Subject: Small vacuum drying oven for laboratory benches

We supply teaching and quality control laboratories. They need a bench-top vacuum oven to dry and degas samples without oxidising them. We expect to sell 400 a year.

A tray 160 x 240 mm must fit at either of two heights. Some users will instead stand jars in it, 110 mm tall and 65 mm across, two abreast. The load is up to 4 kg, and it is often put on with the tray support half drawn out. Users must see the samples throughout a run.

Working temperature is 50 to 180 °C, and 150 °C should be reached within an hour. The chamber must hold 2 mbar overnight and take full vacuum at top temperature without permanent set. Venting should take under a minute, but gently enough not to blow powder about. Somebody will leave the nitrogen on, so the chamber must not build up pressure. If the temperature control sticks, heating must stop by itself below 260 °C.

The bench space is 370 mm wide, 460 mm deep and 450 mm high, including everything that sticks out with the door shut. Two people lift the oven into place, so keep it under 32 kg. The sides and roof must stay below 60 °C.

The door should swing through at least 160° and open with one hand, at no more than 60 N. Nobody should have to lean on it while the pump starts. A hand resting on the open door, say 80 N, must neither tip the oven nor bend anything.

Supply is 115 V from a NEMA 5-15 socket shared with the pump, which leaves us 6 A. Pump and gas lines are vacuum hose of 6.35 mm bore. Some users will add a gauge with a 1/8 NPT tail. Vapours are water and alcohol, with no acids. Users clean between batches, so whatever carries the tray, and the door seal, must come out without tools.

---

**Design decisions**

**1. What the air does to the box.** Full vacuum puts 0.101 N/mm² on every face. The bought thermostat that covers 50 to 180 °C runs from 40 to 200 °C, so I size the chamber at 200 °C.

**2. A flat-sided chamber, 191 x 197 x 292 mm.** A tube of about 210 mm bore would hold the tray with a much thinner wall. It would need curved heaters, and its ledges would have to be fitted to a curve. A box takes flat heaters and plain ledges, and its plates are cut and folded without tooling.

The price is wall thickness. A strip of wall about 202 mm long, held at its corners, sees p·L²/2t² = 0.101 x 202² / (2 x 4.76²) = 91 MPa. Stainless 304 has a proof strength of about 145 MPa at 200 °C. A 3 mm wall would see about 230 MPa and yield. Ribs would save it, but they would stand where the heaters lie.

Two folded sides each make a wall and half the floor. The flat roof and back lap their edges by 2 mm, so nothing has to fit inside a folded part, and the open corner takes the weld.

**3. A door that the vacuum closes.** The air presses on about 208 x 214 mm of glass: 0.101 x 208 x 214 = 4.5 kN. If the pane were fixed in its frame, the hinges and catch would fight that force as the gasket gives. So the pane and its four PTFE corner shoes float in the frame, 3 mm inward and 2 mm outward. Vacuum takes 2 mm: 1 mm to flatten the gasket's lip and 1 mm of squeeze on its 7 mm crown. The load goes from glass through gasket to the chamber's rim.

Four springs, each compressed 6 mm at about 0.8 N/mm, press the pane on with 19 N. That seals the lip before the pump has pulled anything, so nobody leans on the door. If nitrogen is left on, the pane lifts off the lip at about 22 N / 44,500 mm² = 5 mbar.

The tempered pane is 12.7 mm thick and sees about 0.3 x 0.101 x 208² / 12.7² = 8 MPa. A 6 mm pane would see 36 MPa, which leaves far less margin for heat and scratches.

**4. A light catch.** A clamp would squeeze the gasket harder, but the vacuum does that already. A 10 mm ball in the right jamb, sprung with about 37 N, drops behind a ridge with 30° flanks on the door's edge. With grease, it takes 37 x tan 36° = 27 N to ride over the ridge. The pane springs help, which leaves about 18 N at the handle.

The hinge pins stand in front of the cabinet, so the door swings through 184°.

**5. A chamber that can grow.** Between front and rear legs, the hot chamber lengthens by 17e-6 x 262 x 180 = 0.8 mm. Short front legs hold the rim in place. The rear legs are 100 mm tall and lean, at 3Etδ/L² = 95 MPa. Rear legs as short as the front ones would be bent far past yield. Slots under all four legs set the rim 2 mm either way to the hung door.

**6. Heat on the side walls.** The chamber's 11.5 kg of steel, 1.8 kg of glass and 0.9 kg of aluminium store about 8 kJ/K. Reaching 150 °C from 20 °C takes 1.04 MJ, which is 32 minutes at 550 W before losses. At 300 W it would take 58 minutes before losses, which leaves nothing for them. So there are two 275 W mica heaters, drawing 4.8 A together.

Stainless conducts poorly. Aluminium angles 1.9 mm thick lie under the heaters and carry heat round to roof and floor. A separate 230 °C cut-out is wired in series with the thermostat.

**7. Wiring under the chamber.** The bay is 57 mm high. The same bay behind the chamber would make the oven 467 mm deep, and beside it 387 mm wide; both break the limits. Underneath, it also lies below the heat. A galvanised shield roofs it and carries the chamber. Fibre board, 20 mm on floor, front and back and 25 mm on sides and top, lies round the chamber. An air gap separates the side and top boards from the shell.

**8. Needle valves on top.** A ball valve would open within a quarter turn and blow powder about. A needle on a 3 mm seat lifts 3 mm in four turns. One valve serves the pump and one the vent. A third port is plugged and takes a 1/8 NPT gauge. Stainless stubs lead through the insulation to couplings that end below the cabinet roof, so nothing stands through the roof once the valves are out and the shell is to be lifted.

The stubs also bring heat up from the chamber, and bare valves or a bare plug could burn fingers. So a vented plastic guard, 43 x 51 x 30 mm, is screwed to the roof round each valve. It passes over the knob, ends 0.5 mm below it and leaves the hose an opening 21 mm wide behind. A 40 mm piece of hose comes with the oven, to cover the vent's nipple when it draws plain air; it has yet to be added to the model. Over the plug, a silicone cover snaps into the roof hole; it pulls out by hand when a gauge is to be fitted.

**9. A shelf that stays level.** The aluminium mesh tray lies on either of two pairs of ledges. Two rear ears run under the ledges and stop it tipping when it is loaded half drawn. With 40 N on the drawn half, the mesh spans 183 mm between the turned-up sides and has 39 mm of metal left at its weakest line: 40 x 183 / 8 / (39 x 1.52² / 6) = 61 MPa. The sides see about 55 MPa, and the sheet yields at about 190 MPa when cold. At 200 °C it keeps less than half of that, so the hot shelf must be worked out, also with jars near its middle, and made of thicker sheet if it falls short.

**Making 400 a year**

- Cabinet, door rails and chamber: laser-cut, folded and TIG-welded. This asks for stock gauges, reliefs at folds and holes clear of bends. The cabinet is powder coated and the chamber passivated, so no paint or zinc is inside.
- Front frame: drawn on simple tools, then trimmed and pierced.
- Valve parts, ports and pins: turned from bar. Seat and stem thread are cut in one chucking, so the needle meets its seat.
- Handle: investment cast brass, tapped and chromed.
- Gasket: silicone, compression moulded in one piece, with the parting line off the sealing faces.
- Valve knobs and guards: injection moulded. The dial knob is compression moulded over a brass bush.
- Insulation: sawn or routed from board.
- Bought: pane, heaters, thermostat, cut-out, switch, lamp, fuse holder, couplings, port cover, vent hose, cord and plug, feet and fasteners.

**Assembly**

1. Weld chamber, ports, rim, legs and studs; leak-test.
2. Clamp on spreaders, heaters and cut-out.
3. Build up the shield with its floor board, screw it under the chamber, add the front collar and control panel, then wire.
4. Fit base and feet, add the other boards and lace them with wire.
5. Lower the welded case over everything; swing in the surround; close the back.
6. Screw in valves and plug through the roof; snap in the port cover and screw on the valve guards.
7. Fit gasket and shelf, hang the finished door, and set strike and chamber depth.
8. Close the service cover; test earth and vacuum.

**Check against the brief**

| Target | Verdict |
|---|---|
| 370 x 460 x 450 mm | Met: 330 x 410 x 408, over handle, cord gland and an open valve; 50 mm of depth is left for the cord to bend |
| Under 32 kg | Met by estimate: 28 kg |
| Tray at two heights; jars | Met: shelf 186 x 274; 130 mm above the lower position, 159 mm between the upper ledges |
| 4 kg, half drawn | Met cold by calculation, 61 against 190 MPa; hot, still to be worked out |
| Samples in view | Met: 191 mm square window |
| 50 to 180 °C | Met: 40 to 200 °C |
| 150 °C in an hour | To be tested; 32 minutes before losses |
| Full vacuum, hot, no set | Walls met by calculation, 91 against 145 MPa; the corner seams are to be tested |
| 2 mbar overnight | To be tested |
| Gentle vent under a minute | To be tested; estimated at 20 s fully open |
| No pressure build-up | To be tested; pane lifts at about 5 mbar |
| Heating stops below 260 °C | To be tested; cut-out set at 230 °C |
| Sides and roof below 60 °C | To be tested |
| Door 160°, 60 N | Swing met, 184°; force to be tested, about 18 N greased and up to 50 N dry |
| 80 N on the open door | Tipping met: it takes about 105 N with the door right back; hinges missed if the hand pushes against the open stop, otherwise to be tested |
| No leaning on the door at pump start | To be tested; springs press the pane on with 19 N |
| 115 V, 6 A | Met: 4.8 A |
| Hose, gauge and socket | Hose met, 7.8 mm barbs for the 6.35 mm bore; socket met, NEMA 5-15P plug; gauge met if its tail is 11 mm long or its hexagon passes the 20 mm roof hole |
| Water and alcohol vapour | Materials met: stainless, aluminium, glass, silicone, PTFE and plated brass stand both; safety from ignition isn't shown, and the alcohol allowed per load must be worked out before release |
| Shelf and seal out by hand | Met: the shelf slides off its ledges, and the gasket is only stretched over the rim |

**Weak spots.** The hinges bend if the door is forced past its open stop. 80 N at the handle puts 80 x 243 / 2 / (38 x 1.9² / 6) = 425 MPa in each door leaf, twice what 304 bears, so stouter hinges must be worked out, and the thinner sheet of door and front frame stiffened behind them; the gap beside the door may widen. The shelf has no out-stop, because it must pull out for cleaning. A hot load could be pulled right off, so the ledges need a stop that holds the shelf half drawn until it is released by hand. The open door needs about 245 mm of free bench on the left. The valves and the gauge port's plug sit on metal stubs from the chamber and will run hot; their temperature must be measured, and so must that of the knobs, guards and cover that fingers meet. The bare pane and the door round it get hot too: the handle must be measured as well, and a burn warning put beside the pane. A gauge fitted in the cover's place stands bare on the same hot stub; its metal must be measured too, and guarded if it can burn.

The model below still has the old hinges on plain sheet, and no shelf stop, vent hose or burn warning. All of this must be put right before it is released.

design.py (build123d, millimetres) builds the pieces and their assembly, and ends with product, the parts list, where each made piece names the folder of its shop programs. Its other words: bodies: what moves as one, the first standing still; joins: how the copies of a body hold; joints: a tree, each at 0 in the pose drawn; after: joints that move first; holds_by: the pair that keeps a setting, or hand, or load; stops: copies that meet at the end of a range; followers: pushed along until they touch; springs: their two ends; cables: drawn only; order: each copy with the way it comes from, and how far; show: about six seconds of the product at work; comes_out: pulls right out; along: threaded on before the wire is fixed; beside: lies by the product; in_place: wound, tied or threaded where it sits; carries: the load of its use; yearly: how many are made in a year; spec: the ratings, loads, sizes and flows of such a product; turn: leaves its place by turning; harnesses: wires and cables with their ends, holds and runs, cut to length. Part 1 of 3:

FILE: design.py
"""Bench-top vacuum oven: 11 litres, 115 V, 550 W, to 200 C."""
from math import cos, radians, sin, tan

from build123d import *


# Stock
T, T_THIN, T_STOUT, T_LEDGE, WALL, BOARD, THIN_BOARD = 1.21, 0.76, 1.52, 1.9, 4.76, 25, 20
PILOT, CLEAR, CLEAR_M3, CLEAR_M4, CLINCH_M3, CLINCH_M4, BUSH_HOLE, BUSH_FLAT = 2.7, 4, 3.4, 4.5, 4.2, 5.4, 12.3, 5.2
SIDES = (-1, 1)

# Cabinet; its front is y = 0
WIDTH, DEPTH, TOP, BOTTOM = 330, 356, 368, 12
ROOF_R, FRONT_R, FRAME_DEPTH = 19, 11, 14
OPENING, OPENING_R, HEADER, SILL = 262, 1, 331, 69
RECESS, SURROUND_INSET = 31, 8.5
SURROUND_SCREWS = [(s * x, z) for s in (-1, 1) for x, z in ((91, HEADER - SURROUND_INSET), *((OPENING / 2 - SURROUND_INSET, z) for z in (140, 258)))]
SHELL_FLANGE, SHELL_SCREW_X, FOOT_X, REAR_Y = 22, 152, 129, 353.5
BACK_SCREWS = [(s * x, z) for s in (-1, 1) for x, z in ((90, 356), (153, 240), (153, 45))]
SHELL_SCREWS = [(s * SHELL_SCREW_X, y) for s in (-1, 1) for y in (28, DEPTH / 2, DEPTH - 28)]
HATCH, HATCH_Y, HATCH_LAP = (196, 300), 176, (14, 8)
HATCH_SCREWS = [(s * (HATCH[0] + HATCH_LAP[0]) / 2, HATCH_Y + k * 115) for s in SIDES for k in SIDES]

# Chamber and gasket
ROOM_W, ROOM_H, ROOM_D, AXIS_Z, RIM_Y, RIM_W, MOUTH_R = 191, 197, 292, 199, 23, 8, 3
ROOM_R, SEAM_LAP, MID_Y = 6, 2, 177  # roof and back lap the walls' edges, and leave a corner open for the weld
WALL_X, WALL_Z, BACK_Y, CHAMBER_L = ROOM_W / 2 + WALL, ROOM_H / 2 + WALL, RIM_Y + ROOM_D, ROOM_D - WALL
CHAMBER_Y = BACK_Y - CHAMBER_L / 2
LEDGE_Z, LEDGE_W, LEDGE_Y, LEDGE_L = (166, 221), 16, 33, 274
SHELF_W, MESH_PITCH, MESH_HOLE = 185.6, (16, 30), (13, 24)
SHELF_L, EAR_X, EAR_Z = LEDGE_L - 4, (77.5, 88), (-T_LEDGE - 1, -11)
GASKET_SIDE, GASKET_LEG, GASKET_CROWN, GASKET_GRIP = 1.5, 4.5, 7, 0.3
GASKET_SKIRT = 5.5  # the outer leg, clear of the surround with the chamber set right back
LIP_H, LIP_FLARE, LIP_EDGE, LIP_SET = 2, 2.5, 0.8, 1
SUPPORT_Y, SUPPORT_L, SUPPORT_W, SUPPORT_X, REAR_SUPPORT = 58, 30, 18.5, 55, (10, 100)
REAR_SUPPORT_Y = BACK_Y + WALL + REAR_SUPPORT[0]

# Heaters and sensors; heights from the middle of a side wall
HEATER, STRAP_W, STRAP_PITCH, STUD_PITCH, STUD_HOLE, STUD_L = (240, 125, 4), 80, 120, 96, 5, 12
SPREADER_T, SPREADER_GAP, SPREADER_HOLE = 1.9, (6, 2), 7
SENSOR_UP, SENSOR_OFF, SENSOR_PITCH, PHIAL_D, PHIAL_L, CLAMP_DROP = -86, 95, 28, 6, 70, 14
PHIAL_Y, PHIAL_UP, CUT_OUT_Y = MID_Y + SENSOR_OFF, SENSOR_UP + CLAMP_DROP, MID_Y - SENSOR_OFF
STRAP_Y = [MID_Y + s * STRAP_PITCH / 2 for s in SIDES]
LAG_Y, LAG_L, LAG_H, TIE_Y, TIE_Z = 55, 297, 245, (45, 130, 280), (50, 58)  # insulation and its tie wires

# Heat shield, which roofs the wiring bay
SHIELD_X, SHIELD_Y, TOE_Y, APRON_Y, SHIELD_TOP = 139, 35, 19, 353, SILL + T_STOUT
SUPPORT_H = AXIS_Z - WALL_Z - SHIELD_TOP
SUPPORT_HOLE, WELD_NUT_PILOT = 12.5, 6
SUPPORT_SLOT = 8.5  # sets the rim 2 either way to the hung door
SUPPORT_SCREWS = [(s * SUPPORT_X, y) for y in (SUPPORT_Y + SUPPORT_HOLE, REAR_SUPPORT_Y - SUPPORT_HOLE) for s in SIDES]
SILL_SCREWS = [(-85, 43), (85, 43)]
PANEL_SCREWS = [(-100, 11), (100, 11)]
FEET = [(s * FOOT_X, y) for s in (-1, 1) for y in (TOE_Y + 8, 320)]
GROMMET_X, GROMMET_Y, GROMMET_HOLE = 107, 325, 9.5
GROMMETS = [(GROMMET_X, CUT_OUT_Y), *[(s * GROMMET_X, y) for s in SIDES for y in (MID_Y, GROMMET_Y)]]
BLOCK_SCREWS = [(0, MID_Y - 15), (0, MID_Y + 15)]
EARTH_X, GLAND_X, FUSE_X = -55, -5, 36

# Earth: the cord ends on the bare shield. Leads bond panel and chamber; screws with toothed washers bond base, service cover and shell.
SHIELD_STUDS, PANEL_STUD, CHAMBER_STUD = [(-30, 110), (85, 245)], (35, 40), (306, -40)
SHIELD_BONDS, SHELL_BONDS = ([(s * x, 110) for s in (-1, 1)] for x in (FOOT_X, SHELL_SCREW_X))

# Door. The pane's corners sit in four shoes, which springs push toward the gasket and the hooks of two clips keep in.
DOOR, WINDOW, DOOR_Y, DOOR_DEPTH, DOOR_LIP, CLIP_SCREW_Y = 250, 191, -8, 21, 5, -1
PANE_W, PANE_H, PANE_T, ARRIS = 239, 236, 12.7, 1
PUSHED_OUT, FLOAT, DRAWN_IN = -2, 3, 2  # travel of the pane toward the chamber: its two ends, and under full vacuum
SHOE, SHOE_WALL, SHOE_SLOT, SHOE_R, SHOE_L, SHOE_BEVEL, SHOE_POCKET = 12.7, 3.2, 13.7, 1.7, 23, 1, (8.5, 5.5)  # for glass to 13.5 thick
CLIP_X, HOOK_W, HOOK_Z = 122, 20, 112.5
PANE_Y, SPRING_Y = RIM_Y - GASKET_CROWN - LIP_H + LIP_SET - PANE_T, DOOR_Y + T
SHOE_Y = SPRING_Y - PUSHED_OUT
PANE_Z = AXIS_Z - DOOR / 2 + T + T_STOUT + SHOE_WALL + PANE_H / 2  # it stands on the lower clip
SHOES = [(sx * ((PANE_W - SHOE) / 2 + SHOE_WALL), PANE_Z + sz * ((PANE_H - SHOE) / 2 + SHOE_WALL)) for sx, sz in ((1, -1), (-1, -1), (-1, 1), (1, 1))]
PANE_SPRING = {"wire": 0.6, "outer": 7.7, "active_coils": 4, "free_length": 13.5, "fitted_length": SHOE_POCKET[1] - PUSHED_OUT}
PIN_X, PIN_Y, HINGE_Z, SWING = -142, -6.3, (AXIS_Z - 96.5, AXIS_Z + 96.5), 184
LEAF_T, PIN_D, CURL_R, BARREL = 1.9, 3.6, 1.9, 38
TIP_D, TIP_H, TIP_R, TIP_BORE, TIP_SEAT, TIP_DRILL = 5.5, 4.8, 2.5, 2.5, 3.2, (2.4, 3.8)
KNUCKLE, PIN_GRIP = BARREL / 5, BARREL + 0.4
PIN_END = [(d, PIN_GRIP / 2 + z) for d, z in ((PIN_D, 0), (TIP_BORE + 0.02, 0), (TIP_BORE + 0.02, 2.6), (TIP_BORE - 0.3, 3))]
LEAF_L, LEAF_W, LEAF_X, LEAF_PITCH = 72, 13, -2, 57
LEAF_SCREWS = [(PIN_X + LEAF_X, z + s * LEAF_PITCH / 2) for z in HINGE_Z for s in (-1, 1)]
HANDLE_X, HANDLE_L, HANDLE_W, HANDLE_H, HANDLE_PITCH, HANDLE_TAP = 110, 112, 13, 24, 86, (8, 10.5)

# Ball catch in the jamb beside the handle, packed with high-temperature grease; heights from the jamb's face
CATCH_Y, CATCH_D, CATCH_L, CATCH_COLLAR, CATCH_NECK = 14, 16, 29, (18.5, 1.2), (14.5, 2)
CATCH_BORE, CATCH_MOUTH, CATCH_SCREW, CATCH_TAP = 10.2, 9.5, (12, 10), 14
BALL_R, BALL_Z, CATCH_SCREW_Z = 5, -0.75, CATCH_SCREW[1] - CATCH_L
CATCH_SPRING = {"wire": 1.2, "outer": 9.4, "active_coils": 6, "free_length": 21.5, "fitted_length": 14.7}
STRIKE_L, STRIKE_PITCH, STRIKE_SCREW_Y, STRIKE_SLOT, STRIKE_RISE, FLANK = 34, 24, 6, 6.4, 2.2, radians(30)
STRIKE_RUN = STRIKE_RISE / tan(FLANK)
STRIKE_FOOT = CATCH_Y + (((OPENING - DOOR) / 2 - T - BALL_Z) * cos(FLANK) - BALL_R) / -sin(FLANK)  # the flank touches the ball

# Needle valves; heights from the underside of the hexagon
VALVE_X, PORT_Y, VALVE_Z, GAUGE_HOLE = 89, 307, TOP, 20
TRIM, TRIM_BORE = [(37, 0), (37, 0.8), (24, 2)], 15.5  # the hexagon passes through it, so that only the thread stops the valve
NPT_D, NPT_PITCH, NPT_GAUGE_D, NPT_HAND_TIGHT, NPT_TAPER = 10.29, 0.941, 9.489, 4.1, 1 / 16  # 1/8-27 NPT, ASME B1.20.1
NPT_MADE_UP = NPT_HAND_TIGHT + 2.5 * NPT_PITCH  # two to three turns by spanner, until the nipple points to the rear
PORT_D, PORT_HOLE, PORT_BORE = 11.112, 7, 4
COUPLING, COUPLING_BORE, COUPLING_TAP = (16, 16), 8.4, 10  # half coupling, ASME B16.11
HEX, HEX_H, TAIL, NECK_D, NECK_Z, RELIEF, FINE = 12.7, 17, 11, 10, 22.5, (8.8, 1.6), 0.75
PORT_X, PORT_TOP = (-VALVE_X, 0, VALVE_X), VALVE_Z - TAIL + NPT_MADE_UP
PORT_L = PORT_TOP - COUPLING[1] - AXIS_Z - WALL_Z
SEAT_D, SEAT_Z, THROAT_D, THREAD_D, THREAD_Z, LIFT = 3, 7, 5.2, 6, 12.8, 3
STEM_D, STEM_TOP, NEEDLE_ANGLE = 4, 35, 30
CAP_Z, CAP_H, CAP_BORE, CAP_DEPTH, CAP_TAP = 18.8, 8.7, 9.2, 6.2, 5
RING_D, RING_T = 6.9, 0.8
CAP_HOLE, CAP_BEVEL = STEM_D + 0.3, (HEX - 0.2, HEX + 2.6, 0.8)
NIPPLE_Z, NIPPLE_L, NIPPLE_D, NIPPLE_SOCKET = 10, 19, 7.8, 5  # barbs for hose of 6.35 bore
KNOB_D, KNOB_H, KNOB_Z = 19, 6.5, 30.5
KNOB_SEAT = 3.3  # its knurl passes the packing untouched
GUARD, GUARD_Y, GUARD_WALL, GUARD_EAR, GUARD_PITCH = (43, 51, KNOB_Z - 0.5), 4, 2, 3, 54  # reaches past the hose nipple
GUARD_MOUTH, HOSE_WAY = KNOB_D + 3, 21
GUARD_SCREWS = [(s * VALVE_X + k * GUARD_PITCH / 2, PORT_Y) for s in SIDES for k in SIDES]

# Controls
CONTROL_Z, CONTROL_X, PLATE, TOGGLE_THROW = 40, 56, (140, 51), 30
DIAL_D, DIAL_BAR, DIAL_H, DIAL_ANGLE, DIAL_Y = 43, (31, 16), 17, 25, -T_THIN - 1
SHAFT_D, SHAFT_FLAT, SHAFT_L, STAT_PITCH, DIAL_SCREW_Z = 6.35, 2.4, 12, 28, 9  # 1/4 inch shaft with a flat
STAT, SWITCH, TOGGLE_Z, BARREL_L, TAB_L, TAB_PITCH = (44, 36, 34), (15, 28, 18), 7, 30, 8, 18
TIES = [(-CONTROL_X, 100, 0), (CONTROL_X, 135, 0), (CONTROL_X, 220, 0), (15, 250, 0),
        (-72, MID_Y, 90), (72, MID_Y, 90), (85, 290, 0)]  # place and angle
PLUG = (460, 750, 11)

UP = (Align.CENTER, Align.CENTER, Align.MIN)
DOWN = (Align.CENTER, Align.CENTER, Align.MAX)
POINT = tan(radians(31))  # slope of a drill's point


def front(x, y, z):
    return Pos(x, y, z) * Rot(90, 0, 0)


def rear(x, y, z):
    return Pos(x, y, z) * Rot(-90, 0, 0)


def under(x, y, z):
    return Pos(x, y, z) * Rot(180, 0, 0)


def wall(side, y, up, out=0):
    """On the left (-1) or right (1) wall of the chamber, facing outward."""
    return Pos(side * (WALL_X + out), y, AXIS_Z + up) * Rot(0, 0, 90 * side) * Rot(90, 0, 0)


def deck(side, y):
    """Under the floor (-1) or on the roof (1) of the chamber, facing outward."""
    return Pos(0, y, AXIS_Z + side * WALL_Z) * Rot(90 - 90 * side, 0, 90)


def leftward(x, y, z):
    return Pos(x, y, z) * Rot(0, -90, 0)


def across(y):
    """A sketch plane parallel to the front."""
    return Plane.XZ.offset(-y)


def folded(corners, t, radius=None):
    """Section of folded sheet. The corners run anticlockwise along its outside; the outer radius is 2 t unless given."""
    with BuildSketch() as section:
        with BuildLine():
            FilletPolyline(corners, radius=radius or 2 * t)
            offset(amount=t, side=Side.LEFT)
        make_face()
    return section.sketch


def turned(*rows):
    """A solid of revolution about z through rows of (diameter, z)."""
    with BuildPart() as solid:
        with BuildSketch(Plane.XZ):
            Polygon((0, rows[0][1]), *[(d / 2, z) for d, z in rows if d], (0, rows[-1][1]), align=None)
        revolve()
    return solid.part


def bored(bore, *rows):
    with BuildPart() as piece:
        add(turned(*rows))
        Hole(bore / 2)
    return piece.part


def pierced(plane, places, d, reach=3):
    """Round holes through the sheet that lies on the plane."""
    with BuildPart() as holes:
        with BuildSketch(plane), Locations(places):
            Circle(d / 2)
        extrude(amount=reach, both=True)
    return holes.part


def ring(d, bore, height):
    with BuildPart() as piece:
        Cylinder(d / 2, height, align=UP)
        Hole(bore / 2)
    return piece.part


def arch(width, bottom, top, radius):
    """An upright outline with two round top corners."""
    with BuildSketch() as outline:
        with Locations((0, (bottom + top) / 2)):
            Rectangle(width, top - bottom)
        fillet(outline.vertices().group_by(Axis.Y)[-1], radius)
    return outline.sketch


# ---------------------------------------------------------------- Cabinet
def frame_form(inset, depth=FRAME_DEPTH, bottom=BOTTOM):
    """The rounded front of the cabinet, less an inset."""
    with BuildPart() as form:
        with BuildSketch(across(depth)):
            add(arch(WIDTH - 2 * inset, bottom, TOP - inset, ROOF_R - inset))
        extrude(amount=depth - inset)
        fillet(form.faces().sort_by(Axis.Y)[0].edges().sort_by(Axis.Z)[1:], FRONT_R - inset)
    return form.part


def make_front_frame():
    with BuildPart() as frame:
        add(frame_form(0))
        add(frame_form(T), mode=Mode.SUBTRACT)
        with BuildSketch(across(T)):
            add(arch(OPENING, 0, HEADER + 0.3, OPENING_R))
        extrude(amount=T, mode=Mode.SUBTRACT)
        add(pierced(across(0), LEAF_SCREWS, CLINCH_M4), mode=Mode.SUBTRACT)
    return frame.part


def make_shell():
    x, flange = WIDTH / 2, WIDTH / 2 - SHELL_FLANGE
    with BuildPart() as shell:
        with BuildSketch(across(DEPTH)):
            add(folded([(flange, BOTTOM), (x, BOTTOM), (x, TOP), (-x, TOP), (-x, BOTTOM), (-flange, BOTTOM)], T, [2 * T, ROOF_R, ROOF_R, 2 * T]))
        extrude(amount=DEPTH - FRAME_DEPTH)
        add(pierced(Plane.XY.offset(TOP), [(s * VALVE_X, PORT_Y) for s in (-1, 0, 1)], GAUGE_HOLE), mode=Mode.SUBTRACT)
        add(pierced(Plane.XY.offset(TOP), GUARD_SCREWS, PILOT), mode=Mode.SUBTRACT)
        add(pierced(Plane.XY.offset(BOTTOM), SHELL_SCREWS, PILOT), mode=Mode.SUBTRACT)
        add(pierced(Plane.XY.offset(BOTTOM), SHELL_BONDS, CLINCH_M4), mode=Mode.SUBTRACT)
    return shell.part


def angle_frame(width, bottom, top, leg, flange, corner):
    """Two posts and a lintel of angle section, folded from one blank: the flat is at y = 0, the flanges point forward."""
    x, neck = width / 2, 2.6 * T
    with BuildPart() as frame:
        with BuildSketch(across(0)):
            add(arch(width - 2 * neck, bottom, top - neck, corner - neck))
            add(arch(width - 2 * leg, bottom, top - leg, 3), mode=Mode.SUBTRACT)
        extrude(amount=T)
        with BuildSketch(Plane.XY.offset(bottom)):
            add(folded([(x, -flange), (x, 0), (x - neck, 0)], T))
            mirror(about=Plane.YZ)
        extrude(amount=top - corner - bottom)
        with BuildSketch(Plane.YZ):
            add(folded([(0, top - neck), (0, top), (-flange, top)], T))
        extrude(amount=x - corner, both=True)
    return frame.part


def make_jamb():
    with BuildPart() as jamb:
        add(angle_frame(OPENING + 2 * T, SILL + 0.5, HEADER + T, 18, RECESS + T, 4))
        add(pierced(across(0), SURROUND_SCREWS, PILOT), mode=Mode.SUBTRACT)
        add(pierced(Plane.YZ.offset(OPENING / 2), [(CATCH_Y - RECESS - 2 * T, AXIS_Z)], CATCH_D + 0.3), mode=Mode.SUBTRACT)
    return jamb.part


def make_rear_frame():
    with BuildPart() as frame:
        add(angle_frame(WIDTH - 2 * T, BOTTOM + 3, TOP - T, 19, 16, 20))
        add(pierced(across(0), BACK_SCREWS, PILOT), mode=Mode.SUBTRACT)
    return frame.part


def make_surround():
    with BuildPart() as surround:
        with BuildSketch():
            add(arch(OPENING - 3, SILL + 0.5, HEADER - 1.5, 2))
            with Locations((0, AXIS_Z)):
                add(rim(RIM_W + 0.5), mode=Mode.SUBTRACT)
            with Locations(SURROUND_SCREWS):
                Circle(CLEAR / 2, mode=Mode.SUBTRACT)
        extrude(amount=T)
    return surround.part


def make_back_cover():
    with BuildPart() as cover:
        with BuildSketch():
            add(arch(WIDTH - 5, BOTTOM + 2.5, TOP - 2.5, ROOF_R - 2.5))
            with Locations(((GLAND_X + FUSE_X) / 2, 0)):
                add(arch(FUSE_X - GLAND_X + 34, BOTTOM, CONTROL_Z + 17, 8), mode=Mode.SUBTRACT)
            with Locations(BACK_SCREWS):
                Circle(CLEAR / 2, mode=Mode.SUBTRACT)
            with Locations((0, TOP - 30)), GridLocations(50, 0, 5, 1):
                SlotOverall(40, 4, mode=Mode.SUBTRACT)
        extrude(amount=T)
    return cover.part


def make_base():
    with BuildPart() as base:
        with BuildSketch():
            with Locations((0, DEPTH / 2)):
                RectangleRounded(WIDTH - 5, DEPTH - 5, FRONT_R)
            with Locations(FEET + SHIELD_BONDS + SHELL_BONDS):
                Circle(CLEAR_M4 / 2, mode=Mode.SUBTRACT)
            with Locations(SHELL_SCREWS + PANEL_SCREWS):
                Circle(CLEAR / 2, mode=Mode.SUBTRACT)
            with Locations(HATCH_SCREWS):
                Circle(PILOT / 2, mode=Mode.SUBTRACT)
            with Locations((0, HATCH_Y)):
                RectangleRounded(*HATCH, 10, mode=Mode.SUBTRACT)
        extrude(amount=T)
    return base.part


def make_service_cover():
    """Shuts the hatch to the wiring bay. Air comes in by its slots and leaves through the sides of the shield."""
    with BuildPart() as cover:
        with BuildSketch():
            with Locations((0, HATCH_Y)):
                RectangleRounded(*[side + 2 * lap for side, lap in zip(HATCH, HATCH_LAP)], 6)
            with Locations(HATCH_SCREWS):
                Circle(CLEAR / 2, mode=Mode.SUBTRACT)
            with Locations((-55, 255)), GridLocations(0, 12, 1, 8):
                SlotOverall(60, 3, mode=Mode.SUBTRACT)
        extrude(amount=T)
    return cover.part


def keyed(d, flat):
    """A panel bush or its hole, with a flat against turning."""
    with BuildSketch() as outline:
        Circle(d / 2)
        split(bisect_by=Plane.YZ.offset(flat), keep=Keep.BOTTOM)
    return outline.sketch


def make_heat_shield():
    x, flange, end = SHIELD_X, SHIELD_X - 19, APRON_Y - 4
    top = Plane.XY.offset(SHIELD_TOP)
    with BuildPart() as shield:
        with BuildSketch(across(end)):
            add(folded([(flange, BOTTOM), (x, BOTTOM), (x, SHIELD_TOP), (-x, SHIELD_TOP), (-x, BOTTOM), (-flange, BOTTOM)], T_STOUT))
        extrude(amount=end - TOE_Y)
        with Locations((0, 0, CONTROL_Z)):
            Box(WIDTH, 2 * SHIELD_Y, SHIELD_TOP, align=UP, mode=Mode.SUBTRACT)
        with BuildSketch(Plane.YZ):
            add(folded([(APRON_Y, BOTTOM + 1), (APRON_Y, SHIELD_TOP), (end, SHIELD_TOP)], T_STOUT))
        extrude(amount=x - 4, both=True)
        for plane, places, d in (
            (top, SILL_SCREWS + BLOCK_SCREWS, PILOT),
            (Plane.XY.offset(BOTTOM), FEET + SHIELD_BONDS, CLINCH_M4),
            (top, SHIELD_STUDS, 4),
            (top, GROMMETS, GROMMET_HOLE),
            (across(APRON_Y), [(GLAND_X, CONTROL_Z)], 16.3),
            (across(APRON_Y), [(EARTH_X, CONTROL_Z)], 4),
        ):
            add(pierced(plane, places, d), mode=Mode.SUBTRACT)
        with BuildSketch(across(APRON_Y)), Locations((FUSE_X, CONTROL_Z)):
            add(keyed(BUSH_HOLE, BUSH_FLAT + 0.15))
        extrude(amount=T_STOUT, mode=Mode.SUBTRACT)
        with BuildSketch(Plane.YZ):
            with Locations([(y, z) for y in TIE_Y for z in TIE_Z]):
                Circle(1.5)
            with Locations([(y, z) for y in (88, 170, 240) for z in TIE_Z]):
                SlotOverall(60, 3)
        extrude(amount=x, both=True, mode=Mode.SUBTRACT)
        with BuildSketch(top), Locations([Pos(x, y) * Rot(0, 0, angle) for x, y, angle in TIES]), GridLocations(6, 0, 2, 1):
            SlotOverall(10, 3, rotation=90)
        extrude(amount=-T_STOUT, mode=Mode.SUBTRACT)
        with BuildSketch(top), Locations(SUPPORT_SCREWS):
            SlotOverall(SUPPORT_SLOT, CLEAR_M4, rotation=90)
        extrude(amount=-T_STOUT, mode=Mode.SUBTRACT)
    return shield.part


def control_holes():
    with BuildSketch() as holes:
        Circle(SHAFT_D / 2 + 1)
        with GridLocations(STAT_PITCH, 0, 2, 1):
            Circle(CLEAR_M4 / 2)
        with Locations((-CONTROL_X, 0)):
            Circle(BUSH_HOLE / 2)
        with Locations((CONTROL_X, 0)):
            add(keyed(BUSH_HOLE, BUSH_FLAT + 0.15))
    return holes.sketch


def make_control_panel():
    with BuildPart() as panel:
        with BuildSketch(Plane.YZ):
            add(folded([(50, SILL), (0, SILL), (0, BOTTOM), (18, BOTTOM)], T))
        extrude(amount=OPENING / 2 - 0.7, both=True)
        with BuildSketch(across(T)), Locations((0, CONTROL_Z)):
            add(control_holes())
        extrude(amount=T, mode=Mode.SUBTRACT)
        add(pierced(Plane.XY.offset(SILL), SILL_SCREWS, CLEAR), mode=Mode.SUBTRACT)
        add(pierced(Plane.XY.offset(SILL), [PANEL_STUD], 4), mode=Mode.SUBTRACT)
        add(pierced(Plane.XY.offset(BOTTOM), PANEL_SCREWS, PILOT), mode=Mode.SUBTRACT)
    return panel.part


INDEX_MARK = [(0, DIAL_D / 2), (0, PLATE[1] / 2 - 1)]


def dial_blank():
    with BuildPart() as blank:
        with BuildSketch():
            RectangleRounded(*PLATE, 1)
            add(control_holes(), mode=Mode.SUBTRACT)
        extrude(amount=T_THIN)
    return blank.part


def make_dial_plate():
    with BuildPart() as plate:
        add(dial_blank())
        with BuildSketch(Plane.XY.offset(T_THIN)), Locations(INDEX_MARK[0]):
            Rectangle(0.3, INDEX_MARK[1][1] - INDEX_MARK[0][1], align=(Align.CENTER, Align.MIN))
        extrude(amount=-0.3, mode=Mode.SUBTRACT)
    return plate.part


# ---------------------------------------------------------------- Chamber
def make_chamber_side():
    """A wall and half the floor. The seam between the two halves lies clear of heaters and spreaders."""
    with BuildPart() as side:
        with BuildSketch(Plane.XZ):
            add(folded([(0, -WALL_Z), (WALL_X, -WALL_Z), (WALL_X, ROOM_H / 2)], WALL, ROOM_R + WALL))
        extrude(amount=CHAMBER_L / 2, both=True)
    return side.part


def make_chamber_roof():
    """A flat plate; the ports are welded to both its faces before it goes on."""
    with BuildPart() as roof:
        Box(ROOM_W + 2 * SEAM_LAP, CHAMBER_L, WALL, align=UP)
        with Locations([(x, PORT_Y - CHAMBER_Y) for x in PORT_X]):
            Hole(PORT_HOLE / 2)
    return roof.part


def make_chamber_back():
    with BuildPart() as back:
        with BuildSketch():
            add(arch(ROOM_W + 2 * SEAM_LAP, -ROOM_H / 2 - SEAM_LAP, ROOM_H / 2 + SEAM_LAP, ROOM_R + SEAM_LAP))
        extrude(amount=WALL)
    return back.part


def rim(beyond):
    """The chamber's mouth, grown by a margin."""
    with BuildSketch() as mouth:
        RectangleRounded(ROOM_W + 2 * beyond, ROOM_H + 2 * beyond, MOUTH_R + beyond)
    return mouth.sketch


def make_chamber_rim():
    """A flat frame without a seam, which bears the gasket."""
    with BuildPart() as frame:
        with BuildSketch():
            add(rim(RIM_W))
            add(rim(0), mode=Mode.SUBTRACT)
        extrude(amount=WALL)
    return frame.part


def make_ledge():
    with BuildPart() as ledge:
        with BuildSketch(Plane.XZ):
            add(folded([(-LEDGE_W, -T_LEDGE), (0, -T_LEDGE), (0, 10)], T_LEDGE))
        extrude(amount=LEDGE_L / 2, both=True)
    return ledge.part


def leg(flange, height):
    """Narrow, so that little heat reaches the wiring bay."""
    with BuildPart() as support:
        with BuildSketch(Plane.YZ):
            add(folded([(flange, height), (0, height), (0, 0), (SUPPORT_W, 0)], T_LEDGE))
        extrude(amount=SUPPORT_L / 2, both=True)
        add(pierced(Plane.XY, [(0, SUPPORT_HOLE)], WELD_NUT_PILOT + 0.1), mode=Mode.SUBTRACT)
    return support.part


def make_support():
    """A short front leg, which keeps the rim in its place."""
    return leg(12, SUPPORT_H)


def make_rear_support():
    """A tall leg behind the chamber, which leans as the chamber grows with heat."""
    return leg(*REAR_SUPPORT)


PORT_NOSE, PORT_SPIGOT = (PORT_HOLE - 0.2, -WALL), (COUPLING_BORE - 0.3, PORT_L + 2)


def make_port():
    """A stub through the insulation; its spigots place it in the roof and in its coupling."""
    return bored(PORT_BORE, PORT_NOSE, (PORT_NOSE[0], 0), (PORT_D, 0), (PORT_D, PORT_L), (PORT_SPIGOT[0], PORT_L), PORT_SPIGOT)


def make_shelf():
    """A tray with a diamond mesh and turned-up sides."""
    x, (px, py), (hx, hy) = SHELF_W / 2, MESH_PITCH, MESH_HOLE
    end, (neck, ear), (high, low) = LEDGE_L - SHELF_L / 2, EAR_X, EAR_Z
    with BuildPart() as shelf:
        with BuildSketch(Plane.XZ):
            add(folded([(-x, 8), (-x, 0), (x, 0), (x, 8)], T_STOUT))
        extrude(amount=SHELF_L / 2, both=True)
        # The rear edge is turned down; its two ears run under the ledges, so that the drawn shelf can't tip
        with BuildSketch(Plane.YZ):
            add(folded([(end, low), (end, T_STOUT), (SHELF_L / 2, T_STOUT)], T_STOUT))
        extrude(amount=neck, both=True)
        with BuildSketch(across(end)), Locations((0, (high + low) / 2)):
            RectangleRounded(2 * ear, high - low, 2)
        extrude(amount=T_STOUT)
        with BuildSketch():
            for columns, rows in ((10, 8), (9, 7)):
                with GridLocations(px, py, columns, rows):
                    Polygon((hx / 2, 0), (0, hy / 2), (-hx / 2, 0), (0, -hy / 2))
        extrude(amount=T_STOUT, mode=Mode.SUBTRACT)
    return shelf.part


def make_gasket():
    """A channel of 50 Shore A, stretched over the rim. The sprung pane bends its lip; vacuum then draws the pane onto the crown."""
    side, crown, seat, skirt = RIM_W + GASKET_SIDE, GASKET_CROWN, RIM_W - GASKET_GRIP, -GASKET_SKIRT
    tip, top = side + LIP_FLARE, crown + LIP_H
    with BuildPart() as gasket:
        with BuildSketch(Plane.XZ.shift_origin((ROOM_W / 2, 0, 0))) as section:
            Polygon((GASKET_GRIP, -GASKET_LEG), (GASKET_GRIP, 0), (seat, 0), (seat, skirt), (side, skirt),
                    (side, crown - 0.5), (tip, top - LIP_EDGE), (tip, top), (tip - 0.5, top), (side - 1, crown),
                    (-GASKET_SIDE, crown), (-GASKET_SIDE, -GASKET_LEG), align=None)
            fillet(section.vertices().group_by(Axis.X)[0].sort_by(Axis.Y)[-1], 1)
        sweep(path=rim(0).wire())
    return gasket.part


# ---------------------------------------------------------------- Heating and insulation
def make_heat_spreader():
    """One of four aluminium angles that carry the heat round to roof and floor. It slides on from the side, and straps clamp both legs."""
    x, z, (x0, z0) = WALL_X + SPREADER_T, WALL_Z + SPREADER_T, SPREADER_GAP
    with BuildPart() as spreader:
        with BuildSketch(Plane.XZ):
            add(folded([(x, z0), (x, z), (x0, z)], SPREADER_T))
        extrude(amount=HEATER[0] / 2, both=True)
        studs = [place for s in SIDES for place in ((s * STRAP_PITCH / 2, STUD_PITCH / 2), (SENSOR_OFF + s * SENSOR_PITCH / 2, -SENSOR_UP))]
        add(pierced(Plane.YZ.offset(x), studs, SPREADER_HOLE), mode=Mode.SUBTRACT)
        with BuildSketch(Plane.XY.offset(z)):
            with GridLocations(0, STRAP_PITCH, 1, 2):
                SlotCenterToCenter(STUD_PITCH + 2, SPREADER_HOLE)
            with GridLocations(0, HEATER[0], 1, 2):
                RectangleRounded(2 * SUPPORT_X + SUPPORT_L + 8, 36, 3)
        extrude(amount=-SPREADER_T, mode=Mode.SUBTRACT)
    return spreader.part


def make_strap():
    with BuildPart() as strap:
        with BuildSketch():
            RectangleRounded(STRAP_W, HEATER[1] - 5, 3)
            with GridLocations(0, STUD_PITCH, 1, 2):
                Circle(STUD_HOLE / 2, mode=Mode.SUBTRACT)
        extrude(amount=T_STOUT)
    return strap.part


def make_phial_clamp():
    """A foot on the wall and a springy hook over the thermostat's phial, which slides in from behind."""
    r, rise = PHIAL_D / 2, PHIAL_D / 2 - 0.2
    with BuildPart() as clamp:
        with BuildSketch(Plane.YZ):
            add(folded([(-CLAMP_DROP - 7, 0), (-r, 0), (-r, rise)], T_THIN))
            with Locations((0, rise)):
                add(curl(r, T_THIN, 30, 150))
        extrude(amount=SENSOR_PITCH / 2 + 8, both=True)
        add(pierced(Plane.XY, [(s * SENSOR_PITCH / 2, -CLAMP_DROP) for s in (-1, 1)], STUD_HOLE), mode=Mode.SUBTRACT)
    return clamp.part


LAG_X, LAG_END = SHIELD_X - BOARD, LAG_Y + LAG_L - THIN_BOARD
LAG_PORT, LAG_R, LAG_POCKET = 18, 4, (14.287, 8)
LAG_POCKETS = {"-Z": BLOCK_SCREWS + [tie[:2] for tie in TIES], "+Z": [(s * STUD_PITCH / 2, y) for s in SIDES for y in STRAP_Y]}


def board(width, length, t):
    with BuildPart() as slab:
        Box(width, length, t, align=(Align.CENTER, Align.MIN, Align.MIN))
    return slab.part


def make_side_insulation():
    return board(LAG_L, LAG_H, BOARD)


def make_top_insulation():
    with BuildPart() as top:
        add(board(2 * (SHIELD_X - TIE_D), LAG_L, BOARD))
        with Locations([(x, PORT_Y - LAG_Y) for x in PORT_X]):
            Hole(LAG_PORT / 2)
    return top.part


def make_rear_insulation():
    """A plug between the side boards, which pulls out once the back cover is off."""
    return board(2 * LAG_X, LAG_H, THIN_BOARD)


def make_floor_insulation():
    """Notched for legs and grommets; blind pockets take studs, screw tips and cable ties."""
    with BuildPart() as floor:
        with BuildSketch() as outline:
            with Locations((0, (LAG_Y + LAG_END) / 2)):
                Rectangle(2 * LAG_X, LAG_END - LAG_Y)
            with Locations([(s * SUPPORT_X, y) for s in SIDES for y in (LAG_Y, LAG_END)]):
                Rectangle(SUPPORT_L + 4, 2 * SUPPORT_W + 12, mode=Mode.SUBTRACT)
            with Locations(GROMMETS):
                Rectangle(16, 16, mode=Mode.SUBTRACT)
            fillet(outline.vertices(), LAG_R)
        extrude(amount=THIN_BOARD)
        for z, places in zip((0, THIN_BOARD), LAG_POCKETS.values()):
            add(pierced(Plane.XY.offset(z), places, *LAG_POCKET), mode=Mode.SUBTRACT)
    return floor.part


def make_front_insulation():
    """One half of a collar round the chamber's neck."""
    with BuildPart() as collar:
        with BuildSketch() as outline:
            Rectangle(SHIELD_X, LAG_H + BOARD, align=Align.MIN)
            fillet(outline.vertices().group_by(Axis.Y)[-1].sort_by(Axis.X)[-1], LAG_R)
            with Locations((0, AXIS_Z - SHIELD_TOP)):
                RectangleRounded(2 * WALL_X + 1, 2 * WALL_Z + 1, LAG_R, mode=Mode.SUBTRACT)
            with Locations((SILL_SCREWS[1][0], 0)):
                RectangleRounded(10, 18, LAG_R, mode=Mode.SUBTRACT)
        extrude(amount=THIN_BOARD)
    return collar.part


TIE_D, TIE_R = 1, 1.5
TIE_X, TIE_TOP = SHIELD_X + TIE_D / 2, SHIELD_TOP + LAG_H + BOARD + TIE_D / 2
TIE_END = [(TIE_X, TIE_Z[0] - 15), (TIE_X, TIE_Z[0]), (TIE_X - 5, TIE_Z[0]), (TIE_X - 5, TIE_Z[1]), (TIE_X, TIE_Z[1]), (TIE_X, TIE_TOP)]
TIE_PATH = TIE_END + [(-x, z) for x, z in reversed(TIE_END)]


def make_tie_wire():
    """Each end is laced through two holes of the shield, pulled tight and bent down."""
    with BuildPart() as tie:
        with BuildLine(Plane.XZ) as path:
            FilletPolyline(TIE_PATH, radius=TIE_R)
        with BuildSketch(Plane(path.line @ 0, z_dir=path.line % 0)):
            Circle(TIE_D / 2)
        sweep()
    return tie.part


# ---------------------------------------------------------------- Door
def make_door_rail():
    """A mitred channel, drawn as the top one of four about the middle of the door's face."""
    outer, inner = DOOR / 2, WINDOW / 2
    end, lip = outer - 1.4 * T, inner + 2 * T  # square reliefs at the ends of both folds
    with BuildPart() as rail:
        with BuildSketch(Plane.YZ):
            add(folded([(outer, -DOOR_DEPTH), (outer, 0), (inner, 0), (inner, -DOOR_LIP)], T))
        extrude(amount=outer, both=True)
        with BuildSketch():
            Polygon((0, inner), (inner, inner), (inner, lip), (lip, lip), (end, end), (end, outer), (0, outer), align=None)
            mirror(about=Plane.YZ)
        extrude(amount=-DOOR_DEPTH, mode=Mode.INTERSECT)
    return rail.part


def make_clip_rail():
    with BuildPart() as rail:
        add(make_door_rail())
        add(pierced(across(DOOR / 2), [(0, DOOR_Y - CLIP_SCREW_Y)], CLEAR_M3), mode=Mode.SUBTRACT)
    return rail.part


def make_handle_rail():
    with BuildPart() as rail:
        add(make_door_rail())
        add(pierced(Plane.XY, [(s * HANDLE_PITCH / 2, HANDLE_X) for s in (-1, 1)], CLEAR_M4), mode=Mode.SUBTRACT)
        add(pierced(across(DOOR / 2), [(s * STRIKE_PITCH / 2, DOOR_Y - STRIKE_SCREW_Y) for s in SIDES], CLINCH_M3), mode=Mode.SUBTRACT)
    return rail.part


def handle_bow():
    end, foot, side = HANDLE_L / 2, HANDLE_L / 2 - 22, HANDLE_W / 2
    with BuildPart() as bow:
        with BuildSketch(Plane.YZ) as profile:
            with BuildLine():
                Polyline((foot, 13), (foot, 0), (end, 0), (end - 2, 15))
                mirror(about=Plane.YZ)
                ThreePointArc((end - 2, 15), (0, HANDLE_H), (2 - end, 15))
                ThreePointArc((foot, 13), (0, HANDLE_H - 6.5), (-foot, 13))
            make_face()
            fillet(profile.vertices().filter_by_position(Axis.Y, 10, 16), 4)
        extrude(amount=HANDLE_W, both=True)
        with BuildSketch():
            with BuildLine():
                ThreePointArc((3.2, -end - 1), (side, 0), (3.2, end + 1))
                ThreePointArc((-3.2, -end - 1), (-side, 0), (-3.2, end + 1))
                Line((-3.2, end + 1), (3.2, end + 1))
                Line((-3.2, -end - 1), (3.2, -end - 1))
            make_face()
        extrude(amount=HANDLE_H + 1, mode=Mode.INTERSECT)
        flanks = bow.faces().sort_by(Axis.X)
        fillet([edge for flank in (flanks[0], flanks[-1]) for edge in flank.edges() if edge.center().Z > 1], 2.2)
    return bow.part


def tapped(d, drill, thread, depth):
    """A blind tapped hole, upward from z = 0."""
    return turned((d, 0), (d, thread), (drill, thread), (drill, depth), (0, depth + drill / 2 * POINT))


def make_handle():
    with BuildPart() as handle:
        add(handle_bow())
        with GridLocations(0, HANDLE_PITCH, 1, 2):
            add(tapped(4, 3.3, *HANDLE_TAP), mode=Mode.SUBTRACT)
    return handle.part


def curl(r, t, start, angle):
    """Section of sheet curled round a radius, anticlockwise from the start angle."""
    with BuildSketch() as section:
        with BuildLine():
            inner, outer = CenterArc((0, 0), r, start, angle), CenterArc((0, 0), r + t, start, angle)
            Line(inner @ 0, outer @ 0)
            Line(inner @ 1, outer @ 1)
        make_face()
    return section.sketch


def make_fixed_leaf():
    """The plate on the cabinet, with three knuckles round the z axis; the outer ones stand next to the screws."""
    shoulder, neck = LEAF_L / 2 - 4.4, CURL_R - 1.5 * LEAF_T
    with BuildPart() as leaf:
        with BuildSketch(Plane.XZ.shift_origin((LEAF_X, 0, 0)).offset(PIN_Y)):
            with BuildLine():
                for s in (-1, 1):
                    ThreePointArc((s * 4.8, -shoulder), (s * LEAF_W / 2, 0), (s * 4.8, shoulder))
                    ThreePointArc((-4.8, s * shoulder), (0, s * LEAF_L / 2), (4.8, s * shoulder))
            make_face()
            with Locations((neck - LEAF_X, 0)):
                Rectangle(LEAF_W, BARREL + 2 * LEAF_T, align=(Align.MIN, Align.CENTER), mode=Mode.SUBTRACT)
            with GridLocations(0, LEAF_PITCH, 1, 2):
                Circle(CLEAR_M4 / 2, mode=Mode.SUBTRACT)
        extrude(amount=LEAF_T)
        with BuildSketch(*[Plane.XY.offset(n * KNUCKLE) for n in (-2, 0, 2)]):
            add(folded([(CURL_R + LEAF_T, 0), (CURL_R + LEAF_T, -PIN_Y), (neck, -PIN_Y)], LEAF_T))
            add(curl(CURL_R, LEAF_T, 75, 285))
        extrude(amount=KNUCKLE / 2, both=True)
    return leaf.part


def make_door_leaf():
    """The cranked leaf on the door's edge, with two knuckles round the z axis."""
    edge, face = -DOOR / 2 - PIN_X, -CURL_R - LEAF_T
    with BuildPart() as leaf:
        with BuildSketch():
            add(folded([(0, face), (edge, face), (edge, face + 21)], LEAF_T))
            add(curl(CURL_R, LEAF_T, -15, 285))
        extrude(amount=BARREL / 2, both=True)
        with Locations([(0, 0, n * KNUCKLE) for n in (-2, 0, 2)]):
            Box(9, 9, KNUCKLE + 0.3, mode=Mode.SUBTRACT)
    return leaf.part


def make_hinge_pin():
    with BuildPart() as pin:
        add(turned((PIN_D, 0), *PIN_END))
        mirror(about=Plane.XY)
    return pin.part


def make_pin_tip():
    with BuildPart() as tip:
        Cylinder(TIP_D / 2, TIP_H, align=UP)
        fillet(tip.edges().sort_by(Axis.Z)[-1], TIP_R)
        add(turned((TIP_BORE, 0), (TIP_BORE, TIP_SEAT), (TIP_DRILL[0], TIP_SEAT), TIP_DRILL), mode=Mode.SUBTRACT)
    return tip.part


def make_glass_clip():
    """A strip inside the door's top or bottom edge, kept from turning by the door's face, with a hook behind each shoe."""
    z, back = DOOR / 2 - T, SHOE_Y + SHOE_L + FLOAT + T_STOUT
    with BuildPart() as clip:
        with BuildSketch(Plane.YZ):
            add(folded([(back, HOOK_Z), (back, z), (DOOR_Y + 2 * T, z)], T_STOUT))
        extrude(amount=CLIP_X, both=True)
        with BuildSketch(), Locations((0, DOOR_Y + DOOR_DEPTH)):
            RectangleRounded(2 * (CLIP_X - HOOK_W), DOOR_DEPTH, 3, align=(Align.CENTER, Align.MIN))
        extrude(amount=z, mode=Mode.SUBTRACT)
        add(pierced(Plane.XY.offset(z), [(0, CLIP_SCREW_Y)], CLINCH_M3), mode=Mode.SUBTRACT)
    return clip.part


def make_glass_shoe():
    """A slippery block over a corner of the pane, with a pocket for its spring."""
    inside = SHOE / 2 - SHOE_WALL
    with BuildPart() as shoe:
        Box(SHOE, SHOE, SHOE_L, align=UP)
        chamfer(shoe.edges().group_by(Axis.Z)[-1], SHOE_BEVEL)
        with BuildSketch(across(inside)), Locations((inside, PANE_Y - SHOE_Y)):
            RectangleRounded(SHOE, SHOE_SLOT, SHOE_R, align=(Align.MAX, Align.MIN))
        extrude(amount=SHOE, mode=Mode.SUBTRACT)
        Cylinder(SHOE_POCKET[0] / 2, SHOE_POCKET[1], align=UP, mode=Mode.SUBTRACT)
    return shoe.part


def coil(spring):
    return ring(spring["outer"], spring["outer"] - 2 * spring["wire"], spring["fitted_length"])


def make_pane_spring():
    return coil(PANE_SPRING)


def make_catch_spring():
    return coil(CATCH_SPRING)


CATCH_LIP_Z = CATCH_COLLAR[1] - 0.5


def make_catch_housing():
    """A threaded barrel in the jamb; the lip at its mouth keeps the ball."""
    (collar, top), (neck, wide) = CATCH_COLLAR, CATCH_NECK
    with BuildPart() as housing:
        add(turned((CATCH_D - 1.4, -CATCH_L), (CATCH_D, 0.7 - CATCH_L), (CATCH_D, -wide), (neck, -wide), (neck, 0), (collar, 0), (collar, top)))
        with Locations((0, 0, -CATCH_L)):
            add(tapped(CATCH_SCREW[0], CATCH_BORE, CATCH_TAP, CATCH_L + CATCH_LIP_Z), mode=Mode.SUBTRACT)
        Hole(CATCH_MOUTH / 2)
    return housing.part


def make_strike():
    """A strip on the door's edge with an upright ridge, so that the door's height doesn't matter; its slots set where the door stays shut."""
    ridge = [(T, 0), (T, STRIKE_FOOT), (T + STRIKE_RISE, STRIKE_FOOT + STRIKE_RUN), (T, STRIKE_FOOT + 2 * STRIKE_RUN)]
    with BuildPart() as strike:
        with BuildSketch():
            add(folded(ridge, T, [T, 2 * T]))
        extrude(amount=STRIKE_L / 2, both=True)
        with BuildSketch(Plane.YZ), Locations((STRIKE_SCREW_Y, 0)), GridLocations(0, STRIKE_PITCH, 1, 2):
            SlotOverall(STRIKE_SLOT, CLEAR_M3)
        extrude(amount=T, mode=Mode.SUBTRACT)
    return strike.part


# ---------------------------------------------------------------- Valves
def hexagon(flats, height):
    with BuildPart() as bar:
        with BuildSketch():
            RegularPolygon(flats / 2, 6, major_radius=False)
        extrude(amount=height)
    return bar.part


TAIL_CONE = [(NPT_D - 1.8, -TAIL), (NPT_D - 4 * NPT_TAPER, 0.8 - TAIL), (NPT_D, 4.8 - TAIL)]


def make_valve_body():
    neck, wide = RELIEF
    with BuildPart() as body:
        add(hexagon(HEX, HEX_H))
        add(turned(*TAIL_CONE, (NPT_D, -wide), (neck, -wide), (neck, 0)))
        add(turned((neck, HEX_H), (neck, HEX_H + wide), (NECK_D, HEX_H + wide), (NECK_D, NECK_Z - 0.5), (NECK_D - 1, NECK_Z)))
        add(turned((SEAT_D, -TAIL), (SEAT_D, SEAT_Z), (THROAT_D, SEAT_Z), (THROAT_D, THREAD_Z), (THREAD_D, THREAD_Z), (THREAD_D, NECK_Z)), mode=Mode.SUBTRACT)
        with Locations(rear(0, 0, NIPPLE_Z)):
            Cylinder(NIPPLE_SOCKET / 2, HEX, align=UP, mode=Mode.SUBTRACT)
    return body.part


NEEDLE = [(d, SEAT_Z + (d - SEAT_D) / 2 / tan(radians(NEEDLE_ANGLE))) for d in (1.6, STEM_D)]
STEM_THREAD = (NECK_Z - LIFT - THREAD_D, NECK_Z - LIFT)
STEM_END = [(STEM_D, KNOB_Z - 1), (KNOB_SEAT, KNOB_Z), (KNOB_SEAT, STEM_TOP - 0.4), (KNOB_SEAT - 0.6, STEM_TOP)]


def make_valve_stem():
    low, high = STEM_THREAD
    return turned(*NEEDLE, (STEM_D, low), (THREAD_D - 1, low), (THREAD_D, low + 0.5), (THREAD_D, high), (STEM_D, high), *STEM_END)


def make_packing_cap():
    flat, corner, bevel = CAP_BEVEL
    with BuildPart() as cap:
        add(hexagon(HEX, CAP_H))
        add(turned((flat, 0), (corner, bevel), (corner, CAP_H - bevel), (flat, CAP_H)), mode=Mode.INTERSECT)
        add(tapped(NECK_D, CAP_BORE, CAP_TAP, CAP_DEPTH), mode=Mode.SUBTRACT)
        Hole(CAP_HOLE / 2)
    return cap.part


def make_support_ring():
    return ring(RING_D, CAP_HOLE, RING_T)


PACKING_H, PACKING_RECESS, PACKING_BORE = CAP_Z + CAP_DEPTH - NECK_Z, RING_D + 0.1, STEM_D - 0.03
PACKING_CONE = [(CAP_BORE, PACKING_H), (STEM_D + 0.6, PACKING_H + (CAP_BORE - STEM_D - 0.6) / 2 * POINT)]


def make_packing():
    """The cone in the cap squeezes it onto the stem and, outside the support ring, onto the end of the body."""
    with BuildPart() as packing:
        add(turned((CAP_BORE, 0), *PACKING_CONE))
        with Locations(under(0, 0, 0)):
            CounterBoreHole(PACKING_BORE / 2, PACKING_RECESS / 2, RING_T)
    return packing.part


BARBS = [(NIPPLE_D, 0), (NIPPLE_D, 7), (6.8, 11), (NIPPLE_D, 11), (6.8, 15), (NIPPLE_D, 15), (6, NIPPLE_L)]
NIPPLE_SPIGOT = (NIPPLE_SOCKET - 0.1, 3.5)


def make_hose_nipple():
    with BuildPart() as nipple:
        add(turned(*BARBS))
        Cylinder(NIPPLE_SPIGOT[0] / 2, NIPPLE_SPIGOT[1], align=DOWN)
        Hole(SEAT_D / 2)
    return nipple.part


def make_valve_knob():
    r, seat = KNOB_D / 2, STEM_TOP - KNOB_Z
    with BuildPart() as knob:
        Cone(r, r - 0.15, KNOB_H, align=UP)
        fillet(knob.edges().sort_by(Axis.Z)[-1], 1)
        with BuildSketch(Plane.XZ) as hollow:
            Polygon((3.5, 0), (r - 2, 0), (r - 2.2, seat), (3.6, seat), align=None)
            fillet(hollow.vertices().group_by(Axis.Y)[-1], 0.5)
        revolve(mode=Mode.SUBTRACT)
        Cylinder(KNOB_SEAT / 2 - 0.015, seat, align=UP, mode=Mode.SUBTRACT)
    return knob.part


def make_trim_washer():
    return bored(TRIM_BORE, *TRIM)


def make_valve_guard():
    """A vented hood that drops over the knob; the hose leaves through its open back."""
    width, length, height = GUARD
    with BuildPart() as guard:
        with BuildSketch():
            with Locations((0, GUARD_Y)):
                RectangleRounded(width, length, 10)
        extrude(amount=height, taper=1)
        with BuildSketch():
            SlotOverall(GUARD_PITCH + 10, 10)
        extrude(amount=GUARD_EAR)
        with BuildSketch():
            with Locations((0, GUARD_Y)):
                RectangleRounded(width - 2 * GUARD_WALL, length - 2 * GUARD_WALL, 10 - GUARD_WALL)
        extrude(amount=height - GUARD_WALL, taper=1, mode=Mode.SUBTRACT)
        with BuildSketch(Plane.XY.offset(height)):
            Circle(GUARD_MOUTH / 2)
            with Locations((0, 19)), GridLocations(7, 0, 5, 1):
                SlotOverall(10, 3, rotation=90)
        extrude(amount=-2 * GUARD_WALL, mode=Mode.SUBTRACT)
        with Locations((0, GUARD_Y + length / 2, 0)):
            Box(HOSE_WAY, 3 * GUARD_WALL, HOSE_WAY, align=UP, mode=Mode.SUBTRACT)
        add(pierced(Plane.XY, [(s * GUARD_PITCH / 2, 0) for s in SIDES], CLEAR, 2 * GUARD_EAR), mode=Mode.SUBTRACT)
    return guard.part


# ---------------------------------------------------------------- Dial
DIAL_HUB = 10.5
BUSH_D, BUSH_Z, BUSH_REAM, BUSH_DRILL = 14.5, (1.8, 14.5), (SHAFT_D + 0.03, 12.5), (6.2, 13.2)
KEY_HOLE = [(4, BUSH_D / 2 - 0.6), (5.2, BUSH_D / 2), (6.2, 45)]  # it ends in the bush's countersink


def dial_key_hole():
    return front(0, 0, DIAL_SCREW_Z) * turned(*KEY_HOLE)


def make_dial_knob():
    r = DIAL_D / 2
    with BuildPart() as tick:
        with BuildSketch(Plane.XZ):
            Polygon((r, 2.1), (r, 6), (r - 4, 6), (r - 4, 4.1), align=None)
        extrude(amount=0.5, both=True)
    with BuildPart() as knob:
        with BuildSketch(Plane.XY.offset(3)):
            RectangleRounded(*DIAL_BAR, 2.5)
        extrude(amount=DIAL_H - 4, taper=3)
        fillet(knob.edges().group_by(Axis.Z)[-1], 1.2)
        add(turned((DIAL_D, 0), (DIAL_D - 0.2, 2.5), (DIAL_D - 12, 5.5), (2 * DIAL_HUB, 5.5), (2 * DIAL_HUB - 2, DIAL_H), (15, DIAL_H + 0.6), (13, DIAL_H), (8, DIAL_H + 1.3), (0, DIAL_H + 1.8)))
        add(turned((DIAL_D - 5, 0), (DIAL_D - 7, BUSH_Z[0])), mode=Mode.SUBTRACT)
        Cylinder(BUSH_D / 2, BUSH_Z[1], align=UP, mode=Mode.SUBTRACT)
        add(dial_key_hole(), mode=Mode.SUBTRACT)
        with PolarLocations(0, 11, -60 - DIAL_ANGLE, 330):
            add(tick.part, mode=Mode.SUBTRACT)
    return knob.part


def make_dial_bush():
    """A knurled insert that takes the shaft and the set screw."""
    low, high = BUSH_Z
    with BuildPart() as bush:
        add(turned((BUSH_D, low), (BUSH_D, high)))
        add(turned((BUSH_REAM[0], low), BUSH_REAM, (BUSH_DRILL[0], BUSH_REAM[1]), BUSH_DRILL), mode=Mode.SUBTRACT)
        with Locations(front(0, 0, DIAL_SCREW_Z)):
            Cylinder(2, BUSH_D, align=UP, mode=Mode.SUBTRACT)
        add(dial_key_hole(), mode=Mode.SUBTRACT)
    return bush.part


# ---------------------------------------------------------------- Bought units
def make_pane():
    with BuildPart() as pane:
        Box(PANE_W, PANE_H, PANE_T, align=UP)
        chamfer(pane.edges(), ARRIS)
    return pane.part


def make_heater():
    with BuildPart() as heater:
        Box(*HEATER, align=UP)
        with GridLocations(STRAP_PITCH, STUD_PITCH, 2, 2):
            Hole(3.5)
    return heater.part


def make_cut_out():
    with BuildPart() as cut_out:
        with BuildSketch():
            SlotOverall(SENSOR_PITCH + 10, 12)
            with GridLocations(SENSOR_PITCH, 0, 2, 1):
                Circle(STUD_HOLE / 2, mode=Mode.SUBTRACT)
        extrude(amount=T_THIN)
        Cylinder(8, 11, align=UP)
    return cut_out.part


def make_thermostat():
    with BuildPart() as stat:
        Box(*STAT, align=DOWN)
        Hole(SHAFT_D / 2 + 0.03, 10)
        with GridLocations(STAT_PITCH, 0, 2, 1):
            Hole(2, 8)
        with Locations((0, 0, -STAT[2])), GridLocations(0, TAB_PITCH, 1, 2):
            Box(6.3, 0.8, TAB_L, align=DOWN)
    return stat.part

def make_thermostat_shaft():
    with BuildPart() as shaft:
        add(turned((SHAFT_D, DIAL_Y - T - 10), (SHAFT_D, SHAFT_L)))
        with Locations((0, -SHAFT_FLAT - 1, 0)):
            Box(SHAFT_D, 2, SHAFT_L, align=UP, mode=Mode.SUBTRACT)
    return shaft.part


def make_switch():
    with BuildPart() as switch:
        Box(*SWITCH, align=DOWN)
        with BuildSketch():
            add(keyed(12, BUSH_FLAT))
            Circle(3.05, mode=Mode.SUBTRACT)
        extrude(amount=TOGGLE_Z + 1)
        with Locations((0, 0, -SWITCH[2])), GridLocations(0, TAB_PITCH, 1, 2):
            Box(6.3, 0.8, TAB_L, align=DOWN)
    return switch.part


def make_switch_lever():
    with BuildPart() as lever:
        Sphere(3)
        Cone(1.4, 2.4, 13, align=UP)
        fillet(lever.edges().sort_by(Axis.Z)[-1], 2)
    return lever.part
